Hi, we need a modular robot for our in-orbit assembly research: self-contained cells that couple to each other, so one kit can become different machines. A set is one manipulator with a gripper, one spare connecting cell for it to pick up, and a short chain that climbs trusses by itself. We'll build two sets a year. It's mid-priced research kit, so buy proven parts where you can. We're a university lab with a machine shop: no money for moulds or dies, and everything gets assembled by hand.

The arm should reach 1 m from its first bending joint and hold 1 kg straight out here on Earth, because we test on the ground first. Rate the bending joints at 125 N m and the joints that turn about the arm's length at 42 N m. I want at least 80° of bend each way, and a quarter turn in under 40 s at full load. Each jaw should press with 200 N and take anything from 2 mm sheet to 75 mm wide. Cells must couple and release without hands, starting up to 3 mm off centre. If the power goes, everything stays where it is. The climber needs five minutes flat out with no lead attached.

Every cell has to pass endwise through a 160 mm square locker hatch, and the whole set has a mass allowance of 41.4 kg. The spacecraft deck takes four M6 bolts from below, on a 53 x 106 mm rectangle, and gives us 24 V limited to 15 A plus an RS-485 pair. It will have to run in vacuum later, so don't choose anything that rules that out.

## Design

## What gravity and the truss ask for

I share out the mass allowance as 5.0 kg for a hinge cell, 2.5 kg for a connecting or base cell and 3.2 kg for a gripper. Held straight out on Earth, everything beyond the first bend, with the 1 kg payload, makes 10.4 kg m x 9.81 = 102 N m. With the elbow bent sideways, the joint before it is twisted by 38 N m. At budget mass both lie under the ratings.

The truss sets a harder case. A 42 N m roll against a gripped rail pries the 28 mm wide jaw pads with 42 / 0.028 = 1.5 kN.

## Rolls that cost no length

The arm is base, hinge, cube, hinge, hinge, gripper. The climber is hinge, cube, hinge, gripper, and the spare is one more cube. Separate roll cells are the obvious way to turn the arm about its length, but five of them at 140 mm would add 700 mm and more motors. Instead each coupling turns, so the arm has five rolls and three bends.

The section is 140 mm square, which passes the hatch and lets a 108 mm gearmotor lie across a cell. From the first bend to the jaw tips the arm measures 1,104 mm.

## A hinge with no room on its axis

The two halves overlap side by side, each 69.5 mm deep with its cover. A 108 mm motor on the axis would cross both of them and block the cables. So it lies across one half and drives a 28:61 spur pair, then a single-start worm on a 29-tooth bronze wheel.

The gearhead gives 5.5 N m, and 5.5 x 61/28 x 29 = 347 N m before losses. At a friction of 0.10 the gears pass 0.42 of that, or 147 N m; at 0.13 it is 126 N m. The worm's 4.8° lead is below the friction angle of 5.7° at 0.10, so the joint holds without power or a brake.

At 150 N m peak the worm pushes with 150 / 0.029 = 5.2 kN. Two thrust bearings rated at 16.6 kN take this, so the shaft does not. A double-row bearing, 30 x 55 x 19 mm, joins the halves, and its hub has a 12 mm bore for the cables. Its retainer has a flat toward the worm, which clears the worm's tips by 0.4 mm; a fully round one would clear them by only 0.04 mm.

## A dock that is also a joint

Hooks with their own drive would need a second mechanism on every active face, and a roll joint behind it. A bayonet uses the roll motor for both jobs. A square head, 42 mm across flats, enters a 42.6 mm throat in any of four ways and turns by 45°. Ramps of 5° draw the cells together by about 1.5 mm. A sprung wedge then locks the head, and the same motor rolls the docked cell. While the head turns, a pin in the neighbour's corner hole takes the reaction, so the gripper need not.

Two disc springs clamp the cells with 6.3 kN, or 5.85 kN in the loosest pair, on a ring of 43 mm mean radius. Even that pair stays shut to 5.85 x 43 / 2 = 126 N m. The clamping loop closes through the turntable and an axial needle bearing. Bending goes through a crossed roller bearing: 2 x 125 / 0.087 = 2.9 kN, against a static rating of 11.3 kN.

The roll gearhead gives 3 N m through a 36:40 spur pair and a 38-tooth wheel: 54 N m at a friction of 0.10.

## Jaws that can hold a rail

A separate drive for each finger would need synchronising. One M12 screw and a crosshead move both parallelogram fingers equally, and the screw locks itself. The hinge's gearmotor turns the nut through 66:40 spur gears and 20:40 bevels. With 1,200 N on the rod, each jaw presses with 196 N at its weakest position and 320 N wide open. The controller may go to 2,000 N, so 200 N is available everywhere.

The rail case pulls the rod with 9 kN. Its 6.3 mm neck then carries 9,000 / 31 = 290 MPa, so rod and crosshead are 42CrMo4. So is the finger base, tempered to yield at about 750 MPa: the same case can bring it to about 600 MPa, at which aluminium would yield. The steel adds 0.2 kg a gripper.

## Frames for two sets a year

Ten hinge shells a year do not pay for a casting pattern. Shells are milled from 6061 billet with 2.5 mm walls, each bearing seat cut with its housing's pads. Cubes are sawn from 6063 square tube. Cheeks and finger bars are laser-cut flat, then drilled or reamed in jigs. Side plates are milled thinner between their edges and ledges.

The socket plates carry the docks' bending and are milled from 7075, with 16 mm high ribs running toward their screws. The base and gripper have screwed side plates; tie posts clamp the end plates onto ledges, so the small cover screws carry no bending. Gearmotors, bearings, worm wheels, hinge worms, bevels, springs and encoders are bought.

## Power and data through turning joints

One bus carries 24 V and RS-485 to every cell. Spring pins meet contact rings at each dock, and a slip ring lets the dock roll without twisting a cable. In a hinge, the leads pass through the hub in a PTFE sleeve, with a cable comb on each side.

Seven large motors' worth of drive is spread over the set, but the arm has four, at 1.5 A each, and five small ones at 0.9 A. With electronics it draws about 11 A. Each connecting cell has a 1.1 Ah battery, and a free chain takes its commands by radio.

## Putting it together, and getting back in

Each drive plate is built first as a unit with turntable, spigot, worm, springs and motor. Socket plates get their boards. In a hinge, the bearing and hub join the shells before the worm housing and wheel go in together, in mesh. End plates, covers and docking follow.

For service, the leads in a connecting cell lie in loops, so its drive plate lifts 130 mm and a hand reaches the plugs. Hinge cheeks come off with six screws each.

## Check against the request

- **Reach:** met, 1,104 mm for 1,000 mm asked.
- **1 kg held out on Earth:** 102 N m at budget mass and about 114 N m at the estimated mass. That is 9% under 125 N m on an estimate, so it is not shown until the cells are weighed.
- **Bending joints, 125 N m:** the drive meets it up to a friction of 0.13. Wheel flanks are estimated at 650 MPa against 660 allowed, so life is to be tested, as is the hinge bearing, which carries the wheel's tooth force 22 mm off its middle. First its static safety, also under sideways bending, has to be worked out. To stay shut, a dock needs 2 x 125 / 0.043 = 5.8 kN. With each spring pressed by 0.6 mm, the loosest pair would clamp with 5.4 kN and start to open at 116 N m. They are pressed by 0.65 mm, which gives that pair 5.85 kN. This is hardly more than it needs, so the force is measured at each dock and the nut set by it. The drive's 150 N m peak would open it, so its current limit must be set lower.
- **Rolling joints, 42 N m:** met on paper, 54 N m at a friction of 0.10. At 0.13 a 1:1 spur pair would give about 41 N m, and the 36:40 pair gives 41 x 40 / 36 = 45.6 N m. On Earth 38 N m is asked, or about 43 N m at the estimated mass. That is over the rating and leaves the drive little in hand: the cells must get lighter, or the dock be worked out for 43 N m and then tested.
- **Bend and speed:** met, 90° each way for 80° asked. At the gearhead's 30 rpm under load a quarter turn takes 32 s, and 21 s in a roll, of the 40 s allowed.
- **Grip:** force met, up to 196 x 2,000 / 1,200 = 327 N at the weakest position; the opening runs from 1 to 84 mm, for 2 to 75 mm asked.
- **Coupling:** the mouth catches a head 4 mm off centre, by geometry, for 3 mm asked. The turn should need 27 to 38 N m; to be tested. To release, a solenoid draws the wedge and the motor turns back, which needs a test too.
- **Power loss:** worms, screw and wedges hold. With very slippery grease the joints rely on the motors' detent; to be tested.
- **Climber:** 1.1 Ah / 7.5 A = 8.8 minutes on paper; to be tested at that current. Climbing by itself is missed: the chain has one gripper, so nothing holds the truss while it lets go. It needs a second gripper, with a roll drive to dock on the hip's socket. That drive reaches 93 mm into a cell, where the gripper's own motor lies, so a layout for both has to be worked out. The two grippers must never run at once, as the battery's limit is 10 A and one of them has to hold the truss: 7.5 + 0.9 = 8.4 A, or 7.9 minutes on paper; to be tested at that current too.
- **Hatch:** met, 140 mm square, and 156 mm across the fingers when wide open, of 160 mm.
- **Deck and supply:** met, four M6 threads on 53 x 106 mm and 11 A of 15 A; the RS-485 pair enters by the base's contact rings.
- **Mass:** missed, estimated at 47.2 kg. The 16 gearmotors alone weigh 12.3 kg. The second gripper and about 1.5 kg for its roll drive would take the set to 47.2 + 3.4 + 1.5 = 52.1 kg, about 11 kg over and more than any one cell weighs: can the allowance rise, or which cells could you spare?
- **Vacuum:** not shown. The shells are open, and gears and bearings rely on vacuum grease, which the bought gearmotors and sealed hinge bearings must still be ordered with. Outgassing of plastics and silicone, and the motors' heat without air, have to be worked out, then tested.
- **Cost:** not costed, so mid-priced is not shown; the parts must be priced before release.

Two more weak spots remain. Full roll torque on a gripped rail would bring the finger base to about 600 of its 750 MPa, unless the palm beneath shares the load, so that torque stays limited until tested. And on Earth the jaws cannot hold a whole cell level by its spigot, so there a counterweighted line must carry it.

The second gripper is not in the model that follows yet. I hold its release for that gripper, the sums still to be worked out, the prices and your answer on the mass; the line is only needed for ground tests.

design.py (build123d, millimetres) builds the pieces and their assembly, and ends with product, the parts list, where each made piece names the folder of its shop programs. Its other words: bodies: what moves as one, the first standing still; joins: how the copies of a body hold; joints: a tree, each at 0 in the pose drawn; loops: pins that close a linkage; couples: gears, screws, belts and cables; cables: drawn only; order: each copy with the way it comes from, and how far; show: about six seconds of the product at work; stands: false if it is held, hung or bolted down; mounted: what a wall, door or bench holds; yearly: how many are made in a year; spec: the ratings, loads, sizes and flows of such a product; drives: what moves each axis; tools: tool points with their payload. Part 1 of 4:

FILE: design.py
"""Cellular space robot: a manipulator, a spare connecting cell and a climbing chain, all of the same docking cells."""
import math
from collections import namedtuple
from functools import cache

from build123d import *


# ---- Cells
CELL = 140
HALF = CELL / 2
WALL = 2.5
INSIDE = HALF - WALL
DOCK_GAP = 1  # docked cells turn on each other, also when their plates flex under load
LEAD_IN, BREAK = 0.5, 0.3  # chamfers
CUTTER_R = 6.5  # inside corners of deep pockets and of bosses
WINDOW_R = 2
WINDOWS = 8
CORNER_HOLE, CORNER_PITCH = 21, 108
CUBE_SPOKE, CUBE_WINDOW_R = 17, 57
SLOT, SLOT_AT = (40, 10), 56
END_T = 4  # end plates lie flush in a rebate
REBATE, REBATE_R, REBATE_PLAY = (137, 2 * INSIDE), 3.5, 0.2
TIE_X, TIE_Y = 32, 63  # end plate screws
TIE_BOSS_R, TIE_BOSS_H, TIE_AF, TIE_STUD, TIE_NECK = 3.5, 10, 6, 5, (2.3, 1.1)
TIE_L = CELL - END_T - TIE_BOSS_H
TIES = [(sx * TIE_X, sy * TIE_Y) for sx in (1, -1) for sy in (1, -1)]
WEB_W, WEB_H, WEB_END = 6, 16, (28, 56)  # ribs that lead a dock's moment to the end plate's screws
WEB_ENDS = [(sx * WEB_END[0], sy * WEB_END[1]) for sy in (1, -1) for sx in (1, -1)]
POSTS, POST_R = [(23, -46), (-23, -46)], 4.5  # on two of the ribs, for the controller

# ---- Screwed cube of the base and the gripper
SIDE_T = 5
SIDE_IN = HALF - SIDE_T
# The side plates are milled thinner between their edges and their ledges. Four tie posts clamp both end plates on these ledges, so the cover screws bear no moment
LEDGE_T, LEDGE_W, EDGE_W = 2, 4, 6
WIDE_LEDGES, NARROW_LEDGES = ((-52, -38.5), (-25.5, 25.5), (38.5, 52)), ((-46, 46),)  # from, to; the tie posts stand in the gaps
FRAME, FRAME_CORNER, FRAME_BOSS_H = SIDE_IN + LEDGE_T, 4.5, CELL - SIDE_T - TIE_L  # half an end plate
SIDE_HOLE, SIDE_PITCH = 20, 100
SIDE_SPOKE, SIDE_WINDOW_R = 12, 56
EDGE_AT = HALF - 2.75  # cover screws from the middle of a face
WIDE_ROW, NARROW_ROW = (-60, 0, 60), (-57, 0, 57)
WIDE_SCREWS = [p for a in WIDE_ROW for b in (-EDGE_AT, EDGE_AT) for p in ((a, b), (b, a))]
NARROW_SCREWS = [(a, b) for a in NARROW_ROW for b in (-EDGE_AT, EDGE_AT)]
NARROW_EDGE_HOLES = [Pos(s * SIDE_IN, y, EDGE_AT - SIDE_IN) * Rot(0, s * 90, 0) for s in (1, -1) for y in WIDE_ROW]
BASE_TOP_HOLES = (15, 104)
DECK_THREAD, DECK_BOSS_R, DECK_AT = 6, 6.5, (26.5, 53)  # four M6 come up through the deck into the ends of wider ribs
DECK_HOLES = [(sx * DECK_AT[0], sy * DECK_AT[1]) for sy in (1, -1) for sx in (1, -1)]

# ---- Hinge half. On the lap face, y runs from the axis toward the root, and z into the tongue.
LAP_GAP = 1
LAP = Plane(origin=(0, LAP_GAP / 2, CELL), x_dir=(1, 0, 0), z_dir=(0, 1, 0))
ROOT = 69  # depth of the full section
ROUND_AT, RING_AT = 35, 38  # centres of the round end and of the ring of triangles
TONGUE_T = INSIDE - LAP_GAP / 2
TRIANGLE_TIP, TRIANGLE_BASE, TRIANGLE_W, TRIANGLE_R = 24.5, 51, 21, 1
PORT, PORT_AT = (45, 20), 35  # rectangular windows
BRIDGE, BRIDGE_IN, BRIDGE_NOTCH = 16, TIE_Y - TIE_BOSS_R, (15, 7)
RIB_R, RIB_AT, RIB_ANGLE = 3, 62, 62
RIBS = [(s * EDGE_AT, RIB_AT) for s in (1, -1)] + [(s * EDGE_AT * math.sin(math.radians(RIB_ANGLE)), ROUND_AT - EDGE_AT * math.cos(math.radians(RIB_ANGLE))) for s in (1, -1)]
CHEEK_SCREWS = RIBS + [(s * EDGE_AT, CELL - 10) for s in (1, -1)]  # the cheek is a screwed lid over the milled pocket
PITCH_RANGE, ROLL_RANGE = 90, 180

# ---- Worm stages of docks and hinges, run in vacuum grease
# z runs along the joint's axis, from its lift above the outer face of the wall; the worm lies along x, toward +y.
Key = namedtuple("Key", "w h length floor top")  # DIN 6885 B; the keyway's floor in the shaft and its top in the hub, from the axis
Stage = namedtuple("Stage", "lift boss nut seat key key_at")  # boss and nut: the foot and the top of the wheel's hub; seat: its bore
DOCK = Stage(lift=2, boss=12, nut=34, seat=25, key=Key(8, 7, 14, 8.5, 15.8), key_at=19.4)
HINGE = Stage(lift=8, boss=14, nut=40, seat=28, key=Key(8, 7, 22, 10, 17.3), key_at=26.5)  # two keys, whose flanks bear 80 MPa at 125 N m
PRESSURE_ANGLE, BACKLASH, SEAT_PLAY, KEYWAY_R, SHIM_T = 20, 0.1, 0.02, 2, 0.5  # shims are DIN 988, picked in steps of 0.1


class Worm(namedtuple("Worm", "module d length z teeth face wheel_d")):
    """A worm of one start at its height z, and its wheel."""
    lead = property(lambda w: math.pi * w.module / math.cos(math.asin(w.module / w.d)))
    at = property(lambda w: (w.d + w.teeth * w.lead / math.pi) / 2)
    tip = property(lambda w: w.d / 2 + w.module)
    root = property(lambda w: w.d / 2 - 1.25 * w.module)
    root_w = property(lambda w: w.module * 2 / 3)


DOCK_WORM = Worm(module=1.5, d=18, length=26, z=28, teeth=38, face=12, wheel_d=61.7)
HINGE_WORM = Worm(module=2, d=24, length=30, z=26.75, teeth=29, face=18, wheel_d=63)
PAD_H, HOUSING_END, WHEEL_HUB, WHEEL_ROOM = 12, 44, 42, 32  # both housings stand at this height, and end at this x
DOWEL_L, DOWEL_IN, DOWEL_HOLE = 16, 8, (8.5, 9)  # a dowel's hole is reamed and drilled so deep
NUT_THREAD, NUT_PITCH, NUT_D, NUT_H, NUT_SLOT, THREAD_L = 20, 1, 32, 6, (4, 2), 7.5  # bearing lock nut of size KM4
SCALE_D, SCALE_T, SCALE_GAP, READER, READER_AT = 54, 1, 0.5, (10, 16, 3.5), -26.5  # absolute encoder: a magnetic ring on the wheel, and its reader
READER_SCREWS = [(-28, y) for y in (5, -5)]

# ---- Hinge: bearing, hub and worm housing
RING_BORE, RING_D, RING_W, RING_PITCH, LIP_D, RING_SHIM = 30, 55, 19, 42.1, 47, 45  # double-row angular contact bearing 3006
BOSS_R, BOSS_X, BOSS_Y, PAD_GAP = 31.5, 37, 18.5, 32
EAR_AT, EAR_R, EAR_ANGLES, HUB_PIN_ANGLES = 33, 4.5, (50, -50, 115, -115), (82.5, -82.5)
EARS, HUB_PINS = ([(EAR_AT * math.sin(math.radians(a)), -EAR_AT * math.cos(math.radians(a))) for a in angles] for angles in (EAR_ANGLES, HUB_PIN_ANGLES))
RETAINER_T, RETAINER_R, RETAINER_FLAT, RETAINER_EAR, EAR_THREAD = 3, 31, 30.5, 5.5, 11  # the flat clears the worm's tips by 0.4 mm
HUB_BOSS, HUB_FLANGE, HUB_PILOT, HUB_HOLLOW, PILOT_PLAY = 9, 4, 3, 20, 0.06
HUB_FACE = -HINGE.lift - LAP_GAP - HUB_BOSS
SHOULDER_D, CABLE_BORE, RELIEF_D, RELIEF_W, SCALE_STEP = 38, 12, 18.4, 2.5, 0.5
SLEEVE_BORE, SLEEVE_FLANGE, SLEEVE_PLAY, SLEEVE_BARB, SLEEVE_SLIT = 10, (16, 2), 0.1, (12.6, 1.5), (2, 11)
# The worm lies between two thrust ball bearings 51101, which take its 5.2 kN at the peak torque with a static safety of 3.2. Its shaft runs in two needle bearings HK1210, safety 3.2.
SHAFT_D, SHAFT_PLAY, SHAFT_START, SHAFT_SHIM, SHAFT_CLEAR = 12, 0.01, -44, 18, 13
COLLAR_D, COLLARS, WORM_PIN, WORM_PIN_AT, PIN_TAPER = 18.5, (-23, 17), (4, 18, 0.8), -19, 0.75
THRUST_D, THRUST_H, THRUST_WASHER, NEEDLE_D, NEEDLE_L, NEEDLE_TIGHT, NEEDLE_AT = 26, 9, 3.2, 16, 10, 15.97, (-43, 27.5)
CHEEKS = (COLLARS[0] - THRUST_H, COLLARS[1] + SHIM_T + THRUST_H)  # the housing is a bridge on two cheeks
BRIDGE_X, BRIDGE_Y, BRIDGE_Z, ROOF = (-49.5, HOUSING_END), (-17, 14), (PAD_H - HINGE_WORM.z, 20.25), 14.5  # from the worm's middle
BRIDGE_SCREWS = [(x, -12.5) for x in (-45, -36.5, 31, 39.5)]
BRIDGE_PINS = [(-41, 9.5), (31.5, 9.5)]  # they take the worm's thrust and hold the centre distance

# ---- Dock: turntable, springs and worm housing
# A turntable in a crossed roller bearing 80 x 96 x 8 carries the next cell's moment, with a static safety of 3.8 at 125 N m and 3.2 at 150. Its heights count from the plate's outer face.
SLIM_BORE, SLIM_D, SLIM_W, SLIM_PITCH, SLIM_AT, SLIM_SHOULDERS, NIP = 80, 96, 8, 87, 3, (83.5, 90.5), 0.07  # each seat is shallower than its ring by the nip
DRIVE_H, DRIVE_R, DRIVE_FOOT, DRIVE_RIB = DOCK.lift + DOCK.boss, 55.5, (58, 7), ((10, 50), (25, 59), (36, 59), (44, 45), (44, 28))
FLANGE_PLAY, FLANGE_CIRCLE, CLAMP_T, CLAMP_CIRCLE, CLAMP_BORE, RING_SCREWS = 0.1, 51.5, 2.5, 37, 66, 12
FLANGE_SCREWS, CLAMP_SCREWS = ([(r * math.cos(a), r * math.sin(a)) for a in (math.tau * (k + 0.5) / RING_SCREWS for k in range(RING_SCREWS))] for r in (FLANGE_CIRCLE, CLAMP_CIRCLE))
SEAT_RING, TABLE_HOLE, TABLE_HOLES_AT, TABLE_PLAY, TABLE_ROOM = (41.5, 44.5), 12, 29.5, 0.05, 0.5
# Spigot and wheel float in the turntable, on an axial needle bearing. Two disc springs pull them in, and with them the next cell onto the seat ring: 6.3 kN. The loosest pair's 5.85 kN still keep it shut all round to 125 N m.
# The ramps lift the spigot off its shoulder in the last 9 degrees, so every pair comes to its stops and latches; 0.1 mm more or less gives 6.7 or 5.85 kN.
# Turntable and socket give under that force, so the nut of an undocked spigot is set to press each spring by 0.59 mm.
AXIAL_D, AXIAL_H, AXIAL_WASHER, FLOAT = 42, 4, 1, 0.3
DISC_D, DISC_BORE, DISC_T, DISC_FREE, DISC_PRESSED, SPRING_SEAT = 40, 20.4, 2.25, 3.15, 0.65, (28, 2)  # DIN 2093 A 40
DISC_H = DISC_FREE - DISC_PRESSED
SPRING_FLOOR = DOCK.nut - 2 * DISC_H - SPRING_SEAT[1]
HOUSING, HOUSING_X, FOOT_X, FOOT_T = 32, (-50.5, HOUSING_END), -33.5, 6
FOOT_SCREWS, HOUSING_SCREW = [(-45.5, -11), (-39, 10)], (34, 10)
HOUSING_PINS = [(-46, 0), (20.5, 11)]  # they take the worm's thrust and hold the centre distance
BALL_BORE, BALL_D, BALL_W, BALL_AT, BALL_SHIM = 10, 26, 8, (-30, 38), 19  # angular contact bearings 7000
BALL_PITCH, BALL_SHOULDER, BALL_CLEAR, CENTRE_HOLE = 18, 14, 21, 2.5
BRACKET_T = DOCK_WORM.z - DOCK_WORM.face / 2 - SCALE_T - SCALE_GAP - READER[2] - DOCK.boss
BRACKET_SCREWS = [(-FLANGE_CIRCLE, y) for y in (4, -4)]
SLIP_D, SLIP_L, SLIP_BORE, SLIP_FLOOR, SLIP_SHANK, SLIP_TAIL = 12.5, 25.5, 13.5, 15, (6, 7), (10, 6, 3.5)  # capsule slip ring; its tail has two flats
STANDOFF_AT, STANDOFF_L, STANDOFF_AF, STANDOFF_STUD, ARM_W, ARM_T, ARM_PLAY = (FLANGE_CIRCLE, 0), 30, 5.5, 6, 13, 2, 0.2  # an arm keeps its case from turning
BATTERY, BATTERY_SEAT, BATTERY_SCREWS = (133, 21, 40), 38, [(25.5, -46), (-25.5, -46)]  # six 18350 cells, upright in a row, with a screw's bush between each two pairs
# While a cell is docked or undocked, a solenoid pushes a dog into one of its corner holes. The bayonet's 27 to 38 N m then close between the two cells, and the gripper bears none of it.
DOG_AT, DOG_D, DOG_PLAY, DOG_STROKE, DOG_BOSS_R, DOG_ROOM, ARMATURE = (-51.5, 51.5), 6, 0.03, 5, 7.5, 8, (9, 8)

# ---- Gearmotors, as sold, and their spur pairs
MAIN_SIDE, MAIN_L, MAIN_HEAD, MAIN_PILOT, MAIN_CIRCLE = 60, 108, 55, 37, 70
DOCK_SIDE, DOCK_L, DOCK_HEAD, DOCK_HEAD_L, DOCK_PILOT, DOCK_CIRCLE = 42, 78, 36, 31, 22, 28
MOTOR_SHAFT_L, MOTOR_DROP = 20, 44.5  # a gripper's motor lies so far under its bevel shaft
PLATE_T, PLATE_R, PLATE_PILOT, MAIN_PLATE = 6, 3, 2, 62
SPUR_MODULE, SPUR_W, SPUR_L, SPUR_DISH, SPUR_AT, SET_SCREW_AT, WEB_HOLES = 1, 7, 13, 4, PLATE_T + 1, 10, 6
FLAT_AT, MOTOR_KEY, WORM_KEY = 3, Key(4, 4, 12, 3.5, 7.8), Key(4, 4, 10, 3.5, 7.8)
WORM_END = HOUSING_END + SPUR_AT + SPUR_L
Spur = namedtuple("Spur", "name teeth bore hub dish hole key")  # hole: those that lighten its web
PINION = Spur("Pinion", teeth=40, bore=8, hub=16, dish=32, hole=6.5, key=None)
DOCK_PINION = Spur("Dock pinion", teeth=36, bore=8, hub=16, dish=28, hole=5, key=None)
MOTOR_GEAR = Spur("Motor gear", teeth=66, bore=12, hub=23, dish=58, hole=15, key=MOTOR_KEY)
HINGE_PINION = Spur("Hinge pinion", teeth=28, bore=12, hub=23, dish=20, hole=0, key=MOTOR_KEY)
HINGE_GEAR = Spur("Hinge gear", teeth=61, bore=12, hub=23, dish=53, hole=13, key=WORM_KEY)
Train = namedtuple("Train", "motor plate driving driven at turn screws")  # on the motor plate, from the driven shaft
DOCK_TRAIN = Train("Dock", "Dock motor plate", DOCK_PINION, PINION, (-SPUR_MODULE * (PINION.teeth + DOCK_PINION.teeth) / 2, 0), 0, [(x, y) for x in (12, -12) for y in (12, -12)])
HINGE_TRAIN = Train("Main", "Main motor plate", HINGE_PINION, HINGE_GEAR, (0, SPUR_MODULE * (HINGE_GEAR.teeth + HINGE_PINION.teeth) / 2), 0, [(x, y) for x in (10.5, -14) for y in (9.5, -6)])
GRIP_TRAIN = Train("Main", "Gripper motor plate", MOTOR_GEAR, PINION, (-MOTOR_DROP, math.sqrt((SPUR_MODULE * (MOTOR_GEAR.teeth + PINION.teeth) / 2) ** 2 - MOTOR_DROP**2)), -90,
                   [(x, y) for x in (10, -10) for y in (10, -10)])
MAIN_HOLES = [(sx * MAIN_CIRCLE / 8**0.5, sy * MAIN_CIRCLE / 8**0.5) for sx in (1, -1) for sy in (1, -1)]
DOCK_HOLES = [(sx * DOCK_CIRCLE / 8**0.5, sy * DOCK_CIRCLE / 8**0.5) for sx in (1, -1) for sy in (1, -1)]
# Speeds are those without load; the gearheads give their rated torque up to 30 rpm. Each controller's current setting limits the peak.
PITCH_DRIVE = {"rated": 125, "peak": 150, "speed": 6.6}  # 5.5 N m and 70 rpm at the head, x 61/28 x 29, give 147 N m at a friction of 0.1 and 126 at 0.13
ROLL_DRIVE = {"rated": 42, "peak": 65, "speed": 12.8}  # 3 N m and 90 rpm at the head, x 40/36 x 38, efficiency 0.43, give 54 N m
GRIP_DRIVE = {"rated": 1200, "peak": 2000, "speed": 1.6}  # 200 N at each jaw; 70 rpm x 66/40 x 20/40 on a lead of 1.75
LOCK_DRIVE = {"rated": 1, "peak": 3, "speed": 100}  # the roll drive frees wedge and dog before they are drawn

# ---- Bayonet dock: z from the passive face into its cell
# The mouth leads the spigot in, and the throat centres its neck. Ramps under the head's four corners draw the cell onto the seat ring. They and four stops take torque one way, a wedge bolt the other.
DOCK_D, MOUTH_D = 50, 51
THROAT, HEAD_AF, HEAD_D, NECK_D, CONE_D, HEAD_FOOT, HEAD_TOP = 42.6, 42, 49, 42.5, 41.6, 7.5, 19.5
HEAD_LEAD, HEAD_LEAD_ANGLE, STOP_PLAY, STOP_R = 3, 30, 0.04, 3.2  # the wedge takes up the stops' play
RAMP_Z, RAMP_ANGLE, RAMP_L, RAMP_D, RAMP_CUT = 8, 5, 28, 42.3, 2  # they draw in 1.5 mm, on a dry film
RAMP_ARC, RAMP_RUN_OUT = (-30, 35), 25  # the head's ramps reach into the neck between these angles, and run out on this diameter
SOCKET_R, SOCKET_H, LOCK_BOSS, LOCK_Z = 31, 21, (18, 45), 14.5
BOLT_D, BOLT_PLAY, BOLT_TIP, BOLT_L, BOLT_STROKE, WEDGE, WEDGE_ANGLE = 8, 0.03, 20.8, 14, 4, 2.6, 8
NOTCH_AT, NOTCH_PLAY, NOTCH_CORNER = 18, 0.4, 1.6
CROSS_PIN, CROSS_PIN_AT, CROSS_PIN_TIGHT, CROSS_PIN_SLOT, BOLT_FOLLOW = (2.5, 10), 11, 2.48, 2.6, 1  # the wedge may follow a worn notch by so much
LOCK_D, LOCK_L, LOCK_THREAD, LOCK_NOSE, PLUNGER_D, PLUNGER_L, PLUNGER_IN, PLUNGER_SEAT = 13, 18, 10, 6, 5, 24, 6, (5.1, 6.5)
BLOCK_D, BLOCK_H, SPIGOT_HOLLOW, SPIGOT_WEB, CONTACT_RADII, INDEX_R = 32, 8, 30, 5, (0, 3.5, 7, 10.5), 14

# ---- Controller, and the battery board beside it in a connecting cell
BOARD_X, BOARD_Y, BOARD_AT, BOARD_T, BOARD_R, BOARD_HOLE, SEAT_R = 52, (-58, 22), 21.5, 1.6, 2, 3.2, 2.8
BOARD_CORNER = 27  # cut off, for the main motor's plate
BOARD_SCREWS = [(28, 0), (-28, 0)] + POSTS
BOARD_TOP = BOARD_AT + BOARD_T
HEAT_PAD_T, HEAT_PAD_IN, HEAT_PAD_END = 0.6, 25.5, -4  # the bridges' heat goes through a pad into the socket's rim
PACK_BOARD_Y, PACK_SCREWS = (24, 58), [(20.5, 41), (-20.5, 41), (46, 31), (-46, 31)]
SOCKETS = {"bus": (-45, -9), "battery": (-42, -51), "main": (-9, -53), "dock": (11, -53), "lock": (32, -53), "dock angle": (44, -53), "main angle": (44, -46), "pack": (-33, 31), "feed": (-42, 47)}

# ---- Cables: their diameters by socket, and their ways in each kind of cell
CABLE_D = {"bus": 4, "battery": 4.5, "pack": 4, "main": 5, "dock": 3, "dog": 2.5, "lock": 3, "dock angle": 3, "main angle": 3}
PLUG_H, BEND = 5, 3.2  # bend radius in diameters
READER_LEAD, PACK_LEAD = (READER_AT, -READER[1] / 2, READER[2] / 2, 0, 1, 0), 42
HUB_LANES, COMB_LANES = {"bus": (-2.6, -1), "dock": (0.8, 2.1), "dock angle": (3.1, -1)}, {"bus": -6, "dock": 0, "dock angle": 6}
COMB, COMB_SEAT, COMB_GRIP, COMB_THROAT, COMB_SUNK = (20, 14, 6), 10, 0.2, 0.6, 3  # it grips the cables on each side of a hinge, so that they twist between the combs and not at the plugs
NEAR_COMB, FAR_COMB = (6, HINGE_WORM.at, HINGE.lift + HINGE_WORM.z + BRIDGE_Z[1] - COMB_SUNK), (-6, 45, WALL)
# Points on the way
LOCK_WAY = [(37, -41, 43), (43, -25, 39), (49, -8, 30), (45, 8, 21), (35, 25, 20), (24, 41, 20)]
MAIN_WAY = [(-20, -42, 51), (-39, -24, 53)]
EXIT_WAYS = {"bus": [(-1, 16, 130), (0, 19, 115)], "dock angle": [(-2, 18, 134), (-10, 19, 116)]}
FAR_WAYS = {"bus": [(0, 9, 70)], "dock": [(-5, 16, 137), (-13, 25, 127), (-21, 32, 112)], "dock angle": [(-15, 11, 76), (-20, 1, 59), (-24, -16, 49), (READER_AT, -29, 32, 0, 0, -1), (READER_AT, -18, 20.75, 0, 1, 0)]}
# Corners between straight runs. In a hinge the leads pass under the gearhead and up between it and the cheek.
HEAD_WAY_R, ANGLE_LANE = MAIN_HEAD / 2 + 2.3, 20
NEAR_CORNERS = {"bus": [(-45, -9, 46), (0, -9, 56)], "dock": [(11, -53, 46), (6, -9, 56)], "dock angle": [(44, -53, 56), (12, -9, 56)], "main angle": [(44, -46, 49), (ANGLE_LANE, -9, 56)]}
READER_CORNERS = [(ANGLE_LANE, 63.5, 98), (42, 63, 118), (46, 57, 141), (29, 48, 136), (17, 48, 113.5)]
DOG_CORNERS = [(-51.5, 37.6, 89), (-51.5, 26, 60), (-51.5, 26, 24)]
# In a connecting cell each lead to the drive plate lies in a loop, so that the plate lifts 130 mm clear of the tube and a hand reaches the plugs.
CUBE_CORNERS = {"dock": [(11, -53, 42), (-30, -46, 42), (-27, -16, 42), (25, -30, 42), (28, 10, 33), (28, 37.6, 33)],
                "dock angle": [(44, -53, 52), (-28, -56, 52), (-28, -22, 52), (26.5, -28, 52), (26.5, -28, 119.25)],
                "pack": [(-33, 31, 42), (-33, -4, 42), (55, 2, 62), (55, -42, 62), (-PACK_LEAD, -46, 62)],
                "bus": [(-45, -9, 74), (-22, -56, 74), (45, -50, 74), (42, 0, 74), (0, 0, 74)],
                "battery": [(-42, -51, 43), (-59, -18, 43), (-57, 16, 43), (-42, 47, 43)],
                "lock": [(32, -53, 38), (57, -22, 38), (57, -6, 18), (35, 14, 18), (35, 51, 18), (19, 51, 18), (11, 51, 14.5)]}

# ---- Gripper: z from its passive face
PIVOT_X, PIVOT_Z, BAR_PITCH = 34, 156, 18
BAR_L, BAR_W, BAR_T, BAR_MID, BAR_PLAY = 46, 14, 6, 25, 0.2
PIN_D, PIN_DRILL, PIN_TIGHT, PIN_FREE, PIN_L = 5, 4.8, 4.98, 5.03, 20
LUG_T, LUG_FOOT, BASE, BASE_T, BASE_R = 8, 148.5, (100, 45), 6.5, 4
CROSS_X, CROSS_Z, CROSS_W, ROD_W = 16, 151.5, 16, 10
ROD_L = math.hypot(PIVOT_X - CROSS_X, PIVOT_Z + BAR_MID - CROSS_Z)
JAW_W = 30
JAW = [(-7, 8), (25, 8), (7.5, 53.5), (-9, 58), (-9, 53), (1.5, 36), (-10.5, 11)]  # from the inner pin
JAW_R, NOTCH_R, PAD, TIP_PAD, PAD_AT = 3, 5, (16, 28, 2), (5, 28, 2), 3  # the notch holds rods from 19 mm, the tips flat and thinner work
FORK_AT = 8.5
GRIP_RANGE = (-7.8, 7.5)
MAGNET_D, MAGNET_H, MAGNET_SEAT, MAGNET_IN, HALL, HALL_AT = 8, 2, 8.1, 1.5, (25, 11, 3), (8.5, 4)
SINK, SINK_FLOOR = (48, 17), 138.5  # room for the crosshead
BASE_SCREWS = [(sx * 21, sy * 15) for sx in (1, -1) for sy in (1, -1)]
# A roll of 42 N m on a gripped rail pries the jaws with 1.5 kN and pulls the rod with 9 kN. Crosshead, rod, pins and the nut's bearings are sized for that.
NUT_BORE, NUT_BEARING_D, NUT_SHIM, NUT_SEAT_D, NUT_PLAY, NUT_COLLAR = 20, 35, 25, 36, 0.05, (33, 3)  # the nut's collar lies between two axial needle bearings 20 x 35 x 4
WEB_AT, GUIDE_L, PALM_LIP, PALM_R = 135, 15, 3, 21.5
NUT_FLOOR = WEB_AT - SHIM_T - 2 * AXIAL_H - NUT_COLLAR[1]
Bevel = namedtuple("Bevel", "teeth bore hub back screw")  # back and set screw: from the apex
BEVEL_MODULE, BEVEL_FACE, APEX = 1, 6, 100
BEVEL_PINION, BEVEL_GEAR = Bevel(teeth=20, bore=8, hub=16, back=28, screw=24.5), Bevel(teeth=40, bore=19, hub=28, back=20, screw=16)
NUT_FOOT, NUT_FLAT, NUT_TOP = 104, 8.7, 134.3
LAY_BORE, LAY_D, LAY_W, LAY_PITCH, LAY_AT, LAY_SHOULDER, LAY_CLEAR, LAY_PLAY = 10, 22, 6, 16, (30.5, 41.5), 12.5, 19, 0.1  # the bevel shaft's bearings 6900, from the apex
BLOCK_X, BLOCK_Y, BLOCK_Z = (28.5, 45.5), 21.5, (-18, 14)  # their housing, upside down
BLOCK_SCREWS, BLOCK_PINS = ([(x, y) for y in (16, -16)] for x in (40.5, 33))
PALM_BOSS, PALM_PAD = NUT_FLOOR - PALM_LIP, APEX - BLOCK_Z[0]
SCREW_D, SCREW_PITCH, SCREW_Z, STEM_D, STEM_AF, STEM_PLAY, STEM_FLATS = 12, 1.75, (98.5, 124), 9.6, 8, 0.05, 126.5
STUD_D, STUD_PITCH, STUD_NECK = 8, 1.25, (6.3, 2)  # the crosshead is screwed on, lined up and locked with thread locker
STEM_TOP, STUD_TOP = CROSS_Z - ROD_W / 2, CROSS_Z + ROD_W / 2
GRIPPER_CORNERS = {"main": [(-9, -53, 55.5), (52.5, -30, 55.5)], "main angle": [(44, -46, 87), (44, HALL_AT[1], 87)], "lock": CUBE_CORNERS["lock"]}  # of the cables

# ---- Pose
ARM_ROLLS, ARM_PITCHES = (18.5, -11, 180, -170.5, -5.5), (29, -70, 30.5)
SPARE_AT, SPARE_YAW = (532, -327), 1.5
CHAIN_AT, CHAIN_YAW, CHAIN_PITCHES = (800, -128), 8, (-11, -69)

TAP_DEPTH = {"edge": 3.8, "frame": 5.7, "cheek": 6.2, "tie": 6, "end": 9, "board": 7.5, "bridge": 11.1, "block": 9.1, "plate": 7, "base": 6.6, "flange": 8, "clamp": 6.4, "lock": 7.5}
TAP_CORE = {2: (1.6, 1), 3: (2.5, 1), 4: (3.3, 1.1), 6: (5, 1.5), 8: (6.8, 2), 10: (9, 1.5)}  # tap drill, and how much deeper it goes
CLEARANCE = {2: 2.4, 3: 3.4, 4: 4.5, 5: 5.5}
SUNK_HEAD = {2: 4.48, 3: 6.72, 4: 8.96, 5: 11.2}  # ISO 10642
CAP_HEAD = {3: 5.5, 4: 7}  # ISO 4762
ON_FLOOR = (Align.CENTER, Align.CENTER, Align.MIN)


# ---- Sketches that several pieces share
def corners(sketch, convex):
    """The outer (convex) or inner corners of a sketch in XY."""
    def filled(v):
        ring = [Vector(v.X + 0.05 * math.cos(a), v.Y + 0.05 * math.sin(a)) for a in (math.radians(10 * k + 3) for k in range(36))]
        return sum(any(f.is_inside(p) for f in sketch.faces()) for p in ring)
    return [v for v in sketch.vertices() if (filled(v) < 17 if convex else filled(v) > 19)]


def flat(*points):
    return Face(Wire.make_polygon(points))


def span(x0, x1, y0, y1):
    return flat((x0, y0), (x1, y0), (x1, y1), (x0, y1))


def turned(*points):
    """A half section (radius, z) to revolve about Z."""
    return Face(Wire.make_polygon([(r, 0, z) for r, z in points]))


@cache
def sector_window(spoke, radius):
    """One window between two spokes, pointing along x."""
    half = math.pi / WINDOWS
    apex = spoke / 2 / math.sin(half)
    with BuildSketch() as window:
        Polygon((apex, 0), (apex + radius, -radius * math.tan(half)), (apex + radius, radius * math.tan(half)), align=None)
        Circle(radius, mode=Mode.INTERSECT)
        fillet(window.vertices(), WINDOW_R)
    return window.sketch


@cache
def spoked_face(spoke, radius, start, hole, pitch):
    window = sector_window(spoke, radius)
    with BuildSketch() as face:
        with PolarLocations(0, WINDOWS, start):
            add(window)
        with GridLocations(pitch, pitch, 2, 2):
            Circle(hole / 2)
    return face.sketch


@cache
def ports():
    with BuildSketch() as pair:
        with Locations((-PORT_AT, 0), (PORT_AT, 0)):
            RectangleRounded(*PORT, WINDOW_R)
    return pair.sketch


@cache
def tongue_outline(radius, root):
    with BuildSketch() as outline:
        with BuildLine():
            Polyline((radius, ROUND_AT), (radius, root), (-radius, root), (-radius, ROUND_AT))
            ThreePointArc((-radius, ROUND_AT), (0, ROUND_AT - radius), (radius, ROUND_AT))
        make_face()
    return outline.sketch


def bar(start, end, width):
    """A rib with round ends."""
    with BuildSketch() as rib:
        SlotCenterPoint(((start[0] + end[0]) / 2, (start[1] + end[1]) / 2), end, width)
    return rib.sketch


@cache
def milled_round(*shapes):
    """One boss of several outlines, with the inside corners that the cutter leaves."""
    with BuildSketch() as boss:
        add(shapes)
        fillet(corners(boss.sketch_local, convex=False), CUTTER_R)
    return boss.sketch


def disc(r, *spots):
    with BuildSketch() as discs:
        with Locations(*spots or [(0, 0)]):
            Circle(r)
    return discs.sketch


@cache
def boss_outline(padded):
    """The boss of a hinge's bearing or hub, with or without the pads under the worm housing's cheeks."""
    (left, right), (near, far) = (BRIDGE_X[0], BRIDGE_X[1] - LEAD_IN), (HINGE_WORM.at + y for y in BRIDGE_Y)
    pads = flat((left, near), (-BOSS_X, near + left + BOSS_X), (BOSS_X, near - right + BOSS_X), (right, near), (right, far), (left, far)) - span(*CHEEKS, PAD_GAP, far)
    return milled_round(disc(BOSS_R), span(-BOSS_X, BOSS_X, -HALF, BOSS_Y), *[pads] * padded)


@cache
def tongue_pocket(*left):
    """The tongue's pocket round the ribs of the cheek screws, and round what is left standing."""
    outline = tongue_outline(INSIDE, CELL - BRIDGE)
    with BuildSketch() as pocket:
        add(outline)
        with Locations(*RIBS):
            Circle(RIB_R, mode=Mode.SUBTRACT)
        for island in left:
            add(island, mode=Mode.SUBTRACT)
        fillet(corners(pocket.sketch_local, convex=True), CUTTER_R)
    return pocket.sketch


@cache
def eared_ring(side, ear, pinned=False):
    screwed, pins = ([(x, side * y) for x, y in spots] for spots in (EARS, HUB_PINS * pinned))
    with BuildSketch() as ring:
        Circle(RETAINER_R)
        with Locations(*screwed, *pins):
            Circle(ear)
        fillet(corners(ring.sketch_local, convex=False), 3.5)
        with Locations(*screwed):
            Circle(CLEARANCE[4] / 2, mode=Mode.SUBTRACT)
        for spot in pins:
            with Locations(spot):
                Circle(PIN_FREE / 2, mode=Mode.SUBTRACT)
    return ring.sketch


def corner_holes(pitch, dog):
    """A drive plate has its dog in place of the fourth hole."""
    return [(x, y) for x in (pitch / 2, -pitch / 2) for y in (pitch / 2, -pitch / 2) if not (dog and x < 0 < y)]


@cache
def end_outline(screwed, holes=None, dog=False):
    """An end plate: on the ledges of the screwed side plates, or in the rebate of a tube or shell."""
    hole, pitch = holes or ((SIDE_HOLE, SIDE_PITCH) if screwed else (CORNER_HOLE, CORNER_PITCH))
    with BuildSketch() as outline:
        if screwed:
            Rectangle(2 * FRAME, 2 * FRAME)
            chamfer(outline.vertices(), FRAME_CORNER)
        else:
            RectangleRounded(REBATE[0] - REBATE_PLAY, REBATE[1] - REBATE_PLAY, REBATE_R + LEAD_IN)
        with Locations(*corner_holes(pitch, dog)):
            Circle(hole / 2, mode=Mode.SUBTRACT)
    return outline.sketch


def edge_holes(z):
    """Where the side plates' screws enter an end plate."""
    return [Rot(0, 0, turn) * Pos(a, FRAME, z) * Rot(-90, 0, 0) for turn, row in ((0, WIDE_ROW), (90, NARROW_ROW), (180, WIDE_ROW), (270, NARROW_ROW)) for a in row]


def beside(worm, spots):
    """Places in a worm's housing, from the joint's axis."""
    return [(x, worm.at + y) for x, y in spots]


@cache
def tapped(d, depth):
    """A blind tapped hole below z = 0: the thread, then the tap drill and its point."""
    core, more = TAP_CORE[d]
    with BuildPart() as hole:
        revolve(turned((0, 0), (d / 2, 0), (d / 2, -depth), (core / 2, -depth), (core / 2, -depth - more), (0, -depth - more - 0.3 * core)), Axis.Z)
    return hole.part


@cache
def reamed(d):
    """A dowel's blind hole below z = 0."""
    (deep, drilled), core = DOWEL_HOLE, PIN_DRILL / 2
    with BuildPart() as hole:
        revolve(turned((0, 0), (d / 2, 0), (d / 2, -deep), (core, -deep), (core, -drilled), (0, -drilled - 0.3 * PIN_DRILL)), Axis.Z)
    return hole.part


@cache
def countersunk(d, depth):
    """A clearance hole below z = 0 for a countersunk screw."""
    hole, head = CLEARANCE[d] / 2, SUNK_HEAD[d] / 2
    with BuildPart() as sink:
        revolve(turned((0, 0), (head, 0), (hole, hole - head), (hole, -depth), (0, -depth)), Axis.Z)
    return sink.part


def involute_flank(module, pitch):
    """Radius and half angle of a tooth at its root, pitch circle and tip."""
    alpha, involute = math.radians(PRESSURE_ANGLE), lambda a: math.tan(a) - a
    return [(r, (math.pi * module / 2 - BACKLASH) / 2 / pitch + involute(alpha) - involute(math.acos(min(pitch * math.cos(alpha) / r, 1)))) for r in (pitch - 1.25 * module, pitch, pitch + module)]


def toothed(teeth, flank, z=0):
    """A gear's section, which has a tooth on +x."""
    polar, step, (root, half) = lambda r, a: (r * math.cos(a), r * math.sin(a), z), math.tau / teeth, flank[0]
    edges = []
    for at in (k * step for k in range(teeth)):
        rising, falling = ([polar(r, at + side * a) for r, a in flank] for side in (-1, 1))
        edges += [Edge.make_three_point_arc(*rising), Edge.make_three_point_arc(rising[2], polar(flank[2][0], at), falling[2]), Edge.make_three_point_arc(*falling[::-1]),
                  Edge.make_three_point_arc(falling[0], polar(root, at + step / 2), polar(root, at + step - half))]
    return Face(Wire(edges))


# ---- Shells
def half_shell(*steps):
    """Either half of a hinge. Steps: the height and outline of what stands on the lap wall."""
    outline, windows = tongue_outline(HALF, CELL), ports()
    floors, pockets = [height for height, _ in steps] + [WALL], [tongue_pocket()] + [tongue_pocket(island) for _, island in steps]
    cheek_hole, end_hole = tapped(2, TAP_DEPTH["cheek"]), tapped(3, TAP_DEPTH["end"])
    with BuildPart() as shell:
        extrude(span(-HALF, HALF, -HALF, INSIDE), amount=ROOT)
        extrude(LAP * outline, amount=TONGUE_T, dir=LAP.z_dir)
        # The root block is hollowed from its end, round the ribs of the end plate's screws.
        with BuildSketch() as hollow:
            add(span(-INSIDE, INSIDE, -INSIDE, BRIDGE_IN))
            with Locations(*[(x, -INSIDE) for x in (-TIE_X, TIE_X)]):
                Circle(INSIDE - BRIDGE_IN, mode=Mode.SUBTRACT)
            fillet(corners(hollow.sketch_local, convex=True), CUTTER_R)
        extrude(amount=ROOT - WALL, mode=Mode.SUBTRACT)
        with BuildSketch():
            RectangleRounded(*REBATE, REBATE_R)
            add(span(-REBATE[0] / 2, REBATE[0] / 2, 0, HALF))
        extrude(amount=END_T, mode=Mode.SUBTRACT)
        # The tongue is hollowed from the cheek's side, down to the boss, the pads and the lap wall.
        for floor, pocket in zip(floors, pockets):
            extrude(LAP.offset(floor) * pocket, amount=TONGUE_T, dir=LAP.z_dir, mode=Mode.SUBTRACT)
        with BuildSketch(LAP.offset(TONGUE_T)):  # the way of the lock solenoid
            with Locations((0, CELL - BRIDGE_NOTCH[1] - BRIDGE_NOTCH[0])):
                SlotOverall(2 * BRIDGE_NOTCH[0], BRIDGE_NOTCH[0], rotation=90)
        extrude(amount=BRIDGE_IN - INSIDE, mode=Mode.SUBTRACT)
        for wall, depth in ((Plane.XZ.offset(HALF), HALF - BRIDGE_IN), (Plane.YZ.offset(HALF), WALL + CUTTER_R), (Plane.YZ.offset(-INSIDE + CUTTER_R), WALL + CUTTER_R)):
            with BuildSketch(wall):
                with Locations((0, PORT_AT)):
                    add(windows)
            extrude(amount=-depth, mode=Mode.SUBTRACT)
        with Locations(*[LAP * Pos(x, y, TONGUE_T) for x, y in CHEEK_SCREWS]):
            add(cheek_hole, mode=Mode.SUBTRACT)
        with Locations(*[Pos(x, y, END_T) * Rot(180, 0, 0) for x, y in TIES]):
            add(end_hole, mode=Mode.SUBTRACT)
    return shell.part


def make_hinge_shell():
    blank, stage = half_shell((HINGE.lift + HINGE.boss, boss_outline(False)), (HINGE.lift + PAD_H, boss_outline(True))), LAP.offset(HINGE.lift)
    r, floor, holes = RING_D / 2, HINGE.boss - RING_W - SHIM_T, ((BRIDGE_SCREWS, tapped(4, TAP_DEPTH["bridge"])), (BRIDGE_PINS, reamed(PIN_TIGHT)))
    with BuildPart() as shell:
        add(blank)
        seat = turned((0, -HINGE.lift), (LIP_D / 2, -HINGE.lift), (LIP_D / 2, floor), (r, floor), (r, HINGE.boss - BREAK), (r + BREAK, HINGE.boss), (0, HINGE.boss))  # for the bearing and its shim
        revolve(stage * seat, Axis(LAP.origin, LAP.z_dir), mode=Mode.SUBTRACT)
        for spots, hole in holes:  # the worm housing's screws and dowels
            with Locations(*[stage * Pos(x, y, PAD_H) for x, y in beside(HINGE_WORM, spots)]):
                add(hole, mode=Mode.SUBTRACT)
        with Locations(*[LAP * Pos(x, y) for x, y in EARS]):  # the retainer's threads, and the tap's way to them
            Cylinder(2, HINGE.lift + HINGE.boss, align=ON_FLOOR, mode=Mode.SUBTRACT)
            Cylinder(CLEARANCE[4] / 2, HINGE.lift + HINGE.boss - EAR_THREAD, align=ON_FLOOR, mode=Mode.SUBTRACT)
    return shell.part


def make_hub_shell():
    blank, r = half_shell((HUB_BOSS, boss_outline(False))), RING_D / 2
    with BuildPart() as shell:
        add(blank)
        revolve(LAP * turned((0, 0), (r, 0), (r, HUB_BOSS - BREAK), (r + BREAK, HUB_BOSS), (0, HUB_BOSS)), Axis(LAP.origin, LAP.z_dir), mode=Mode.SUBTRACT)
        for spots, d in ((EARS, 4), (HUB_PINS, PIN_TIGHT)):
            with Locations(*[LAP * Pos(x, y) for x, y in spots]):
                Cylinder(d / 2, HUB_BOSS, align=ON_FLOOR, mode=Mode.SUBTRACT)
    return shell.part


@cache
def triangle_window():
    with BuildSketch() as window:
        Polygon((TRIANGLE_TIP, 0), (TRIANGLE_BASE, -TRIANGLE_W / 2), (TRIANGLE_BASE, TRIANGLE_W / 2), align=None)
        fillet(window.vertices(), TRIANGLE_R)
    return window.sketch


def make_cheek():
    outline, triangle, windows, sink = tongue_outline(HALF, CELL), triangle_window(), ports(), countersunk(2, WALL)
    with BuildPart() as cheek:
        with BuildSketch():
            add(outline)
            with Locations((0, RING_AT)):
                with PolarLocations(0, WINDOWS):
                    add(triangle, mode=Mode.SUBTRACT)
            with Locations((0, CELL - PORT_AT)):
                add(windows, mode=Mode.SUBTRACT)
        extrude(amount=WALL)
        with Locations(*[(x, y, WALL) for x, y in CHEEK_SCREWS]):
            add(sink, mode=Mode.SUBTRACT)
    return cheek.part


def make_cube_tube():
    face = spoked_face(CUBE_SPOKE, CUBE_WINDOW_R, 0, CORNER_HOLE, CORNER_PITCH)
    with BuildPart() as tube:
        with BuildSketch():
            Rectangle(CELL, CELL)
            Rectangle(2 * INSIDE, 2 * INSIDE, mode=Mode.SUBTRACT)
        extrude(amount=CELL)
        for wall in (Plane.XZ, Plane.YZ):
            with BuildSketch(wall):
                with Locations((0, HALF)):
                    add(face)
            extrude(amount=HALF, both=True, mode=Mode.SUBTRACT)
        with BuildSketch(Plane.XY, Plane.XY.offset(CELL - END_T)):
            RectangleRounded(*REBATE, REBATE_R)
        extrude(amount=END_T, mode=Mode.SUBTRACT)
    return tube.part


def make_tie_post():
    hole, neck, relief = tapped(3, TAP_DEPTH["end"]), TIE_NECK[0] / 2, -TIE_NECK[1]
    with BuildPart() as post:
        with BuildSketch():
            RegularPolygon(TIE_AF / 2, 6, major_radius=False)
        extrude(amount=TIE_L)
        revolve(turned((0, 0), (neck, 0), (neck, relief), (1.5, relief), (1.5, 0.35 - TIE_STUD), (neck, -TIE_STUD), (0, -TIE_STUD)), Axis.Z)
        with Locations((0, 0, TIE_L)):
            add(hole, mode=Mode.SUBTRACT)
    return post.part


def side_plate(width, screws, ledges, edge):
    """Edge: the thick strip along one side, from and to in x and y."""
    face, sink = spoked_face(SIDE_SPOKE, SIDE_WINDOW_R, 180 / WINDOWS, SIDE_HOLE, SIDE_PITCH), countersunk(2, SIDE_T)
    with BuildPart() as plate:
        with BuildSketch(Plane.XY.offset(LEDGE_T)):
            Rectangle(width, CELL)
        extrude(amount=SIDE_T - LEDGE_T)
        with BuildSketch():
            with PolarLocations(0, 2):
                add([span(*edge), *(span(*ledge, SIDE_IN - LEDGE_W, SIDE_IN) for ledge in ledges)])
        extrude(amount=LEDGE_T)
        extrude(face, amount=SIDE_T, mode=Mode.SUBTRACT)
        with Locations(*[(x, y, SIDE_T) for x, y in screws]):
            add(sink, mode=Mode.SUBTRACT)
    return plate.part


def make_wide_side_plate():
    return side_plate(CELL, WIDE_SCREWS, WIDE_LEDGES, (SIDE_IN, HALF, -HALF, HALF))


def make_narrow_side_plate():
    blank, hole = side_plate(2 * SIDE_IN, NARROW_SCREWS, NARROW_LEDGES, (SIDE_IN - EDGE_W, SIDE_IN, -SIDE_IN, SIDE_IN)), tapped(2, TAP_DEPTH["edge"])
    with BuildPart() as plate:
        add(blank)
        with Locations(*NARROW_EDGE_HOLES):
            add(hole, mode=Mode.SUBTRACT)
    return plate.part


# ---- Passive faces
LUGS = [Rot(0, 0, 90 * k) for k in range(4)]
RAMP = Pos(0, 0, RAMP_Z) * Rot(RAMP_ANGLE, 0, 0)  # the plane of the ramp on +x, which rises toward +y
SLOT_END = BOLT_TIP + CROSS_PIN_AT - BOLT_FOLLOW

def socket_plate(screwed, more_screws=()):
    """The plate with its ribs, its bayonet socket, the lock's boss and the boards' posts."""
    outline, hole, thread, r = end_outline(screwed), tapped(3, TAP_DEPTH["board"]), tapped(LOCK_THREAD, TAP_DEPTH["lock"]), DOCK_D / 2
    (x, y), stop, rise = (LOCK_BOSS[0] / 2, LOCK_BOSS[1]), (HEAD_AF / 2 + STOP_PLAY) * math.sqrt(2), RAMP_L / 2 * math.tan(math.radians(RAMP_ANGLE))
    between, wide, screws = y * WEB_END[0] / WEB_END[1], PACK_SCREWS[0][0] + POST_R, [*BOARD_SCREWS, *more_screws]
    boss = span(-wide, wide, 0, y) if more_screws else span(-x, x, 0, y)
    socket, (ends, width) = milled_round(disc(SOCKET_R), boss), (DECK_HOLES, 2 * DECK_BOSS_R) if screwed else (WEB_ENDS, WEB_W)
    ribs = milled_round(disc(SOCKET_R), boss, flat((0, 0), (between, y), (-between, y)), *[bar((0, 0), end, width) for end in ends], disc(POST_R, *POSTS))
    with BuildPart() as plate:
        extrude(outline, amount=SIDE_T if screwed else END_T)
        extrude(ribs, amount=WEB_H)
        with BuildSketch():
            add(socket)
            with Locations(*POSTS, *more_screws[2:]):
                Circle(POST_R)
        extrude(amount=SOCKET_H)
        with BuildSketch(Plane.XY.offset(RAMP_Z - 2 * rise)) as room:  # the head turns an eighth in here, between stops that line it up with the throat and stops that end the turn
            Circle(r)
            with PolarLocations(0, 4):
                Polygon((THROAT / 2, r), (THROAT / 2, stop - THROAT / 2), (stop, 0), align=None, mode=Mode.SUBTRACT)
            fillet(corners(room.sketch_local, convex=True), STOP_R)
        extrude(amount=SOCKET_H, mode=Mode.SUBTRACT)
        with BuildSketch(*[Plane(lug * Plane.YZ.offset(CONE_D / 2).location) for lug in LUGS]):
            Polygon((-RAMP_L / 2, END_T), (RAMP_L / 2, END_T), (RAMP_L / 2, RAMP_Z + rise), (-RAMP_L / 2, RAMP_Z - rise), align=None)
        extrude(amount=MOUTH_D / 2 - CONE_D / 2)
        with BuildSketch() as throat:
            Rectangle(THROAT, THROAT)
            Circle(r, mode=Mode.INTERSECT)
            fillet(throat.vertices(), STOP_R)
        extrude(amount=SOCKET_H, mode=Mode.SUBTRACT)
        revolve(turned((0, 0), (MOUTH_D / 2, 0), (CONE_D / 2, (MOUTH_D - CONE_D) / 2), (0, (MOUTH_D - CONE_D) / 2)), Axis.Z, mode=Mode.SUBTRACT)
        with Locations(Pos(0, y, LOCK_Z) * Rot(-90, 0, 0)):  # the solenoid's thread and the bolt's guide
            add(thread, mode=Mode.SUBTRACT)
            Cylinder(BOLT_D / 2, y, align=(Align.CENTER, Align.CENTER, Align.MAX), mode=Mode.SUBTRACT)
        with BuildSketch(Plane.XY.offset(LOCK_Z)):  # the way of the bolt's cross pin
            SlotCenterPoint((0, y), (0, SLOT_END), CROSS_PIN_SLOT)
        extrude(amount=SOCKET_H, mode=Mode.SUBTRACT)
        with Locations(*[(x, y, SOCKET_H) for x, y in screws]):  # they hold the boards clear of the socket
            Cylinder(SEAT_R, BOARD_AT - SOCKET_H, align=ON_FLOOR)
        with Locations(*[(x, y, BOARD_AT) for x, y in screws]):
            add(hole, mode=Mode.SUBTRACT)
    return plate.part


def make_cube_socket_plate():
    blank, hole, bosses = socket_plate(False, PACK_SCREWS), tapped(3, TAP_DEPTH["tie"]), [bar(end, tie, WEB_W) for end, tie in zip(sorted(WEB_ENDS), sorted(TIES))]
    with BuildPart() as plate:
        add(blank)
        with BuildSketch():
            with PolarLocations(SLOT_AT, 4):
                SlotOverall(*SLOT, rotation=90)
        extrude(amount=END_T, mode=Mode.SUBTRACT)
        for boss in bosses:
            extrude(boss, amount=TIE_BOSS_H)
        with Locations(*[(x, y, TIE_BOSS_H) for x, y in TIES]):
            add(hole, mode=Mode.SUBTRACT)
    return plate.part


def make_hinge_socket_plate():
    blank, sink = socket_plate(False), countersunk(3, END_T)
    with BuildPart() as plate:
        add(blank)
        with Locations(*[Pos(x, y) * Rot(180, 0, 0) for x, y in TIES]):  # screwed on, since the shell is hollowed from this end
            add(sink, mode=Mode.SUBTRACT)
    return plate.part


def make_frame_socket_plate():
    blank, edge, hole = socket_plate(True), tapped(2, TAP_DEPTH["frame"]), tapped(3, TAP_DEPTH["tie"])
    arms = [milled_round(disc(DECK_BOSS_R, end), bar(end, tie, WEB_W)) for end, tie in zip(sorted(DECK_HOLES), sorted(TIES))]
    with BuildPart() as plate:
        add(blank)
        for arm in arms:
            extrude(arm, amount=FRAME_BOSS_H)
        with Locations(*[(x, y, FRAME_BOSS_H) for x, y in TIES]):
            add(hole, mode=Mode.SUBTRACT)
        with Locations(*edge_holes(HALF - EDGE_AT)):
            add(edge, mode=Mode.SUBTRACT)
        with Locations(*DECK_HOLES):
            Cylinder(DECK_THREAD / 2, WEB_H, align=ON_FLOOR, mode=Mode.SUBTRACT)
    return plate.part


def make_heat_pad():
    with BuildPart() as pad:
        with BuildSketch():
            Circle(SOCKET_R)
            Circle(HEAT_PAD_IN, mode=Mode.SUBTRACT)
            add(span(-SOCKET_R, SOCKET_R, HEAT_PAD_END, SOCKET_R), mode=Mode.SUBTRACT)
        extrude(amount=HEAT_PAD_T)
    return pad.part


# ---- Active faces
DRIVE_THREADS = {3: [STANDOFF_AT, *BRACKET_SCREWS], 4: [*beside(DOCK_WORM, [*FOOT_SCREWS, HOUSING_SCREW]), *BATTERY_SCREWS]}


def bossed_plate(screwed):
    """A ring round the bearing, which goes in from outside, with a lobe toward each screw. Two of them carry the worm housing, and one the dog."""
    outline, (x, y), sink, thread, flange = end_outline(screwed, BASE_TOP_HOLES if screwed else None, True), DOG_AT, countersunk(3, SIDE_T), tapped(LOCK_THREAD, TAP_DEPTH["lock"]), tapped(3, TAP_DEPTH["flange"])
    dog = flat((-DRIVE_RIB[0][0], DRIVE_RIB[0][1]), (-DRIVE_RIB[1][0], DRIVE_RIB[1][1]), (x - DOG_BOSS_R, y + DOG_BOSS_R), (x - DOG_BOSS_R, y - DOG_BOSS_R), (HOUSING_X[0], 0))
    lobes = [dog, *(flat(*[(sx * a, sy * b) for a, b in DRIVE_RIB][::sx * sy]) for sx, sy in ((1, 1), (1, -1), (-1, -1)))]
    ring, foot = milled_round(disc(DRIVE_R), *lobes), milled_round(disc(DRIVE_FOOT[0]), *lobes)
    r, lip, floor, seat = SLIM_D / 2, SLIM_SHOULDERS[1] / 2, SLIM_AT + NIP, SLIM_AT + SLIM_W
    with BuildPart() as plate:
        extrude(outline, amount=SIDE_T if screwed else END_T)
        extrude(foot, amount=DRIVE_FOOT[1])
        extrude(ring, amount=DRIVE_H)
        revolve(turned((0, 0), (DRIVE_R, 0), (DRIVE_R, floor), (r + BREAK, floor), (r, floor + BREAK), (r, seat), (lip, seat), (lip, DRIVE_H), (0, DRIVE_H)), Axis.Z, mode=Mode.SUBTRACT)
        with Locations(*[Pos(a, b, floor) * Rot(180, 0, 0) for a, b in FLANGE_SCREWS]):
            add(flange, mode=Mode.SUBTRACT)
        for d, spots in (*DRIVE_THREADS.items(), (PIN_TIGHT, beside(DOCK_WORM, HOUSING_PINS)), (DOG_D + DOG_PLAY, [DOG_AT])):
            with Locations(*spots):
                Cylinder(d / 2, DRIVE_H, align=ON_FLOOR, mode=Mode.SUBTRACT)
        with Locations((x, y, DRIVE_H)):
            add(thread, mode=Mode.SUBTRACT)
        with Locations(*[Pos(a, b) * Rot(180, 0, 0) for a, b in TIES]):
            add(sink, mode=Mode.SUBTRACT)
    return plate.part


def make_drive_plate():
    return bossed_plate(False)


def make_base_drive_plate():
    blank, hole = bossed_plate(True), tapped(2, TAP_DEPTH["frame"])
    with BuildPart() as plate:
        add(blank)
        with Locations(*edge_holes(HALF - EDGE_AT)):
            add(hole, mode=Mode.SUBTRACT)
    return plate.part


TABLE_HUB, TABLE_RIM, TABLE_TOP = DRIVE_H - AXIAL_H, SLIM_AT + SLIM_W - NIP, DRIVE_H - TABLE_ROOM


def make_turntable():
    bore, (inner, outer), shoulder, seat, hole = DOCK.seat / 2, SEAT_RING, SLIM_SHOULDERS[0] / 2, SLIM_BORE / 2, tapped(3, TAP_DEPTH["clamp"])
    pilot, room = (CLAMP_BORE - 2 * FLANGE_PLAY) / 2, AXIAL_D / 2 + TABLE_ROOM
    with BuildPart() as table:
        revolve(turned((bore + LEAD_IN, 0), (inner, 0), (inner, -DOCK_GAP), (outer, -DOCK_GAP), (outer, SLIM_AT - TABLE_ROOM), (shoulder, SLIM_AT - TABLE_ROOM), (shoulder, SLIM_AT), (seat, SLIM_AT),
                       (seat, TABLE_RIM - LEAD_IN), (seat - LEAD_IN, TABLE_RIM), (pilot, TABLE_RIM), (pilot, TABLE_TOP), (room, TABLE_TOP), (room, TABLE_HUB), (bore, TABLE_HUB), (bore, LEAD_IN)), Axis.Z)
        with PolarLocations(TABLE_HOLES_AT, RING_SCREWS):
            Cylinder(TABLE_HOLE / 2, TABLE_TOP, align=ON_FLOOR, mode=Mode.SUBTRACT)
        with Locations(*[(x, y, TABLE_RIM) for x, y in CLAMP_SCREWS]):
            add(hole, mode=Mode.SUBTRACT)
    return table.part


def clamp_ring(outline, bore, thickness, d, screws):
    sink = countersunk(d, thickness)
    with BuildPart() as ring:
        with BuildSketch():
            add(outline)
            Circle(bore / 2, mode=Mode.SUBTRACT)
        extrude(amount=thickness)
        with Locations(*[(x, y, thickness) for x, y in screws]):
            add(sink, mode=Mode.SUBTRACT)
    return ring.part


def make_dock_retainer():
    return clamp_ring(disc(DRIVE_R - FLANGE_PLAY), SLIM_SHOULDERS[1], SLIM_AT, 3, FLANGE_SCREWS)


def make_turntable_clamp():
    return clamp_ring(disc(SLIM_SHOULDERS[0] / 2), CLAMP_BORE, CLAMP_T, 3, CLAMP_SCREWS)


def make_reader_bracket():
    sink, start, end = countersunk(3, BRACKET_T), READER_AT + READER[0] / 2 - LEAD_IN, -DRIVE_R - LEAD_IN
    with BuildPart() as bracket:
        with BuildSketch():
            with Locations(((start + end) / 2, 0)):
                RectangleRounded(start - end, READER[1], WINDOW_R)
            with Locations(*READER_SCREWS):
                Circle(1, mode=Mode.SUBTRACT)
        extrude(amount=BRACKET_T)
        with Locations(*[(x, y, BRACKET_T) for x, y in BRACKET_SCREWS]):
            add(sink, mode=Mode.SUBTRACT)
    return bracket.part


# ---- Worm stage
def keyway(key, at):
    """The floor of a keyway in a shaft along Z."""
    return Plane(origin=(key.floor, 0, at), x_dir=(0, 0, 1), z_dir=(1, 0, 0))


SOCKET_FACE = -DOCK.lift - DOCK_GAP
IN_SOCKET = Pos(0, 0, SOCKET_FACE) * Rot(0, 180, 0)  # the frame of the socket that is locked on a spigot
SPIGOT_TOP, SPIGOT_END, HUB_END = SOCKET_FACE - HEAD_TOP, DOCK.nut + THREAD_L, HINGE.nut + THREAD_L
NOTCH_FLOOR = LOCK_Z - BOLT_D / 2 - NOTCH_PLAY
SPIGOT_SHOULDER, SPIGOT_STEP = -DOCK.lift - FLOAT, SPRING_FLOOR - LEAD_IN


def wedge_at(y):
    """The bolt's flat, and the flank that it presses on."""
    return -WEDGE - (y - BOLT_TIP) * math.tan(math.radians(WEDGE_ANGLE))


def spigot_head():
    """Neck and head, in the socket's frame."""
    collar, head, neck, side = DOCK_D / 2, HEAD_D / 2, NECK_D / 2, HEAD_AF / 2
    lead = HEAD_LEAD / math.tan(math.radians(HEAD_LEAD_ANGLE))
    groove = Edge.make_circle((RAMP_D + RAMP_RUN_OUT) / 2, start_angle=RAMP_ARC[0], end_angle=RAMP_ARC[1])
    with BuildPart() as part:
        revolve(turned((0, 0), (neck, 0), (neck, HEAD_FOOT), (head, HEAD_FOOT), (head, HEAD_TOP - HEAD_LEAD), (head - HEAD_LEAD, HEAD_TOP), (0, HEAD_TOP)), Axis.Z)
        with BuildSketch(*[Plane(lug * Rot(0, 0, 45) * Plane.XZ.location) for lug in LUGS]):  # four flats make the head a square, and their lead-ins turn it into the throat
            Polygon((side, HEAD_FOOT), (collar, HEAD_FOOT), (collar, HEAD_TOP), (side - HEAD_LEAD, HEAD_TOP), (side, HEAD_TOP - lead), align=None)
        extrude(amount=collar, both=True, mode=Mode.SUBTRACT)
        with BuildSketch(*[Plane(lug * RAMP) for lug in LUGS]):  # each ramp ends in a groove in the neck, clear of the throat's edge
            SlotArc(groove, RAMP_RUN_OUT)
        extrude(amount=-RAMP_CUT, mode=Mode.SUBTRACT)
        with BuildSketch(*[Plane(lug * Pos(0, 0, NOTCH_FLOOR)) for lug in LUGS]) as notch:  # open toward the top, with play on the far side, so that no load pinches the bolt
            Polygon((wedge_at(NOTCH_AT), NOTCH_AT), (BOLT_D / 2 + NOTCH_PLAY, NOTCH_AT), (BOLT_D / 2 + NOTCH_PLAY, collar), (wedge_at(collar), collar), align=None)
            fillet(notch.vertices().group_by(Axis.Y)[0], NOTCH_CORNER)
        extrude(amount=HEAD_TOP, mode=Mode.SUBTRACT)
    return part.part


def make_spigot():
    head, shank, block, hollow, floor = spigot_head(), SLIP_SHANK[0] / 2 + 0.05, BLOCK_D / 2, SPIGOT_HOLLOW / 2, SPIGOT_SHOULDER - SPIGOT_WEB
    seat, thread = (DOCK.seat - TABLE_PLAY) / 2, NUT_THREAD / 2
    with BuildPart() as spigot:
        add(IN_SOCKET * head)
        revolve(turned((0, SOCKET_FACE), (NECK_D / 2, SOCKET_FACE), (NECK_D / 2, SPIGOT_SHOULDER), (seat, SPIGOT_SHOULDER), (seat, SPIGOT_STEP - LEAD_IN), (seat - LEAD_IN, SPIGOT_STEP),
                       (thread, SPIGOT_STEP), (thread, SPIGOT_END - 1), (thread - 1, SPIGOT_END), (0, SPIGOT_END)), Axis.Z)
        revolve(turned((0, SPIGOT_TOP), (block + LEAD_IN, SPIGOT_TOP), (block, SPIGOT_TOP + LEAD_IN), (block, SPIGOT_TOP + BLOCK_H), (hollow, SPIGOT_TOP + BLOCK_H), (hollow, floor), (shank, floor),
                       (shank, SLIP_FLOOR), (SLIP_BORE / 2, SLIP_FLOOR), (SLIP_BORE / 2, SPIGOT_END), (0, SPIGOT_END)), Axis.Z, mode=Mode.SUBTRACT)
        with BuildSketch(keyway(DOCK.key, DOCK.key_at)):
            RectangleRounded(DOCK.key.length + 2 * KEYWAY_R, DOCK.key.w, KEYWAY_R)
        extrude(amount=DOCK.key.h, mode=Mode.SUBTRACT)
    return spigot.part
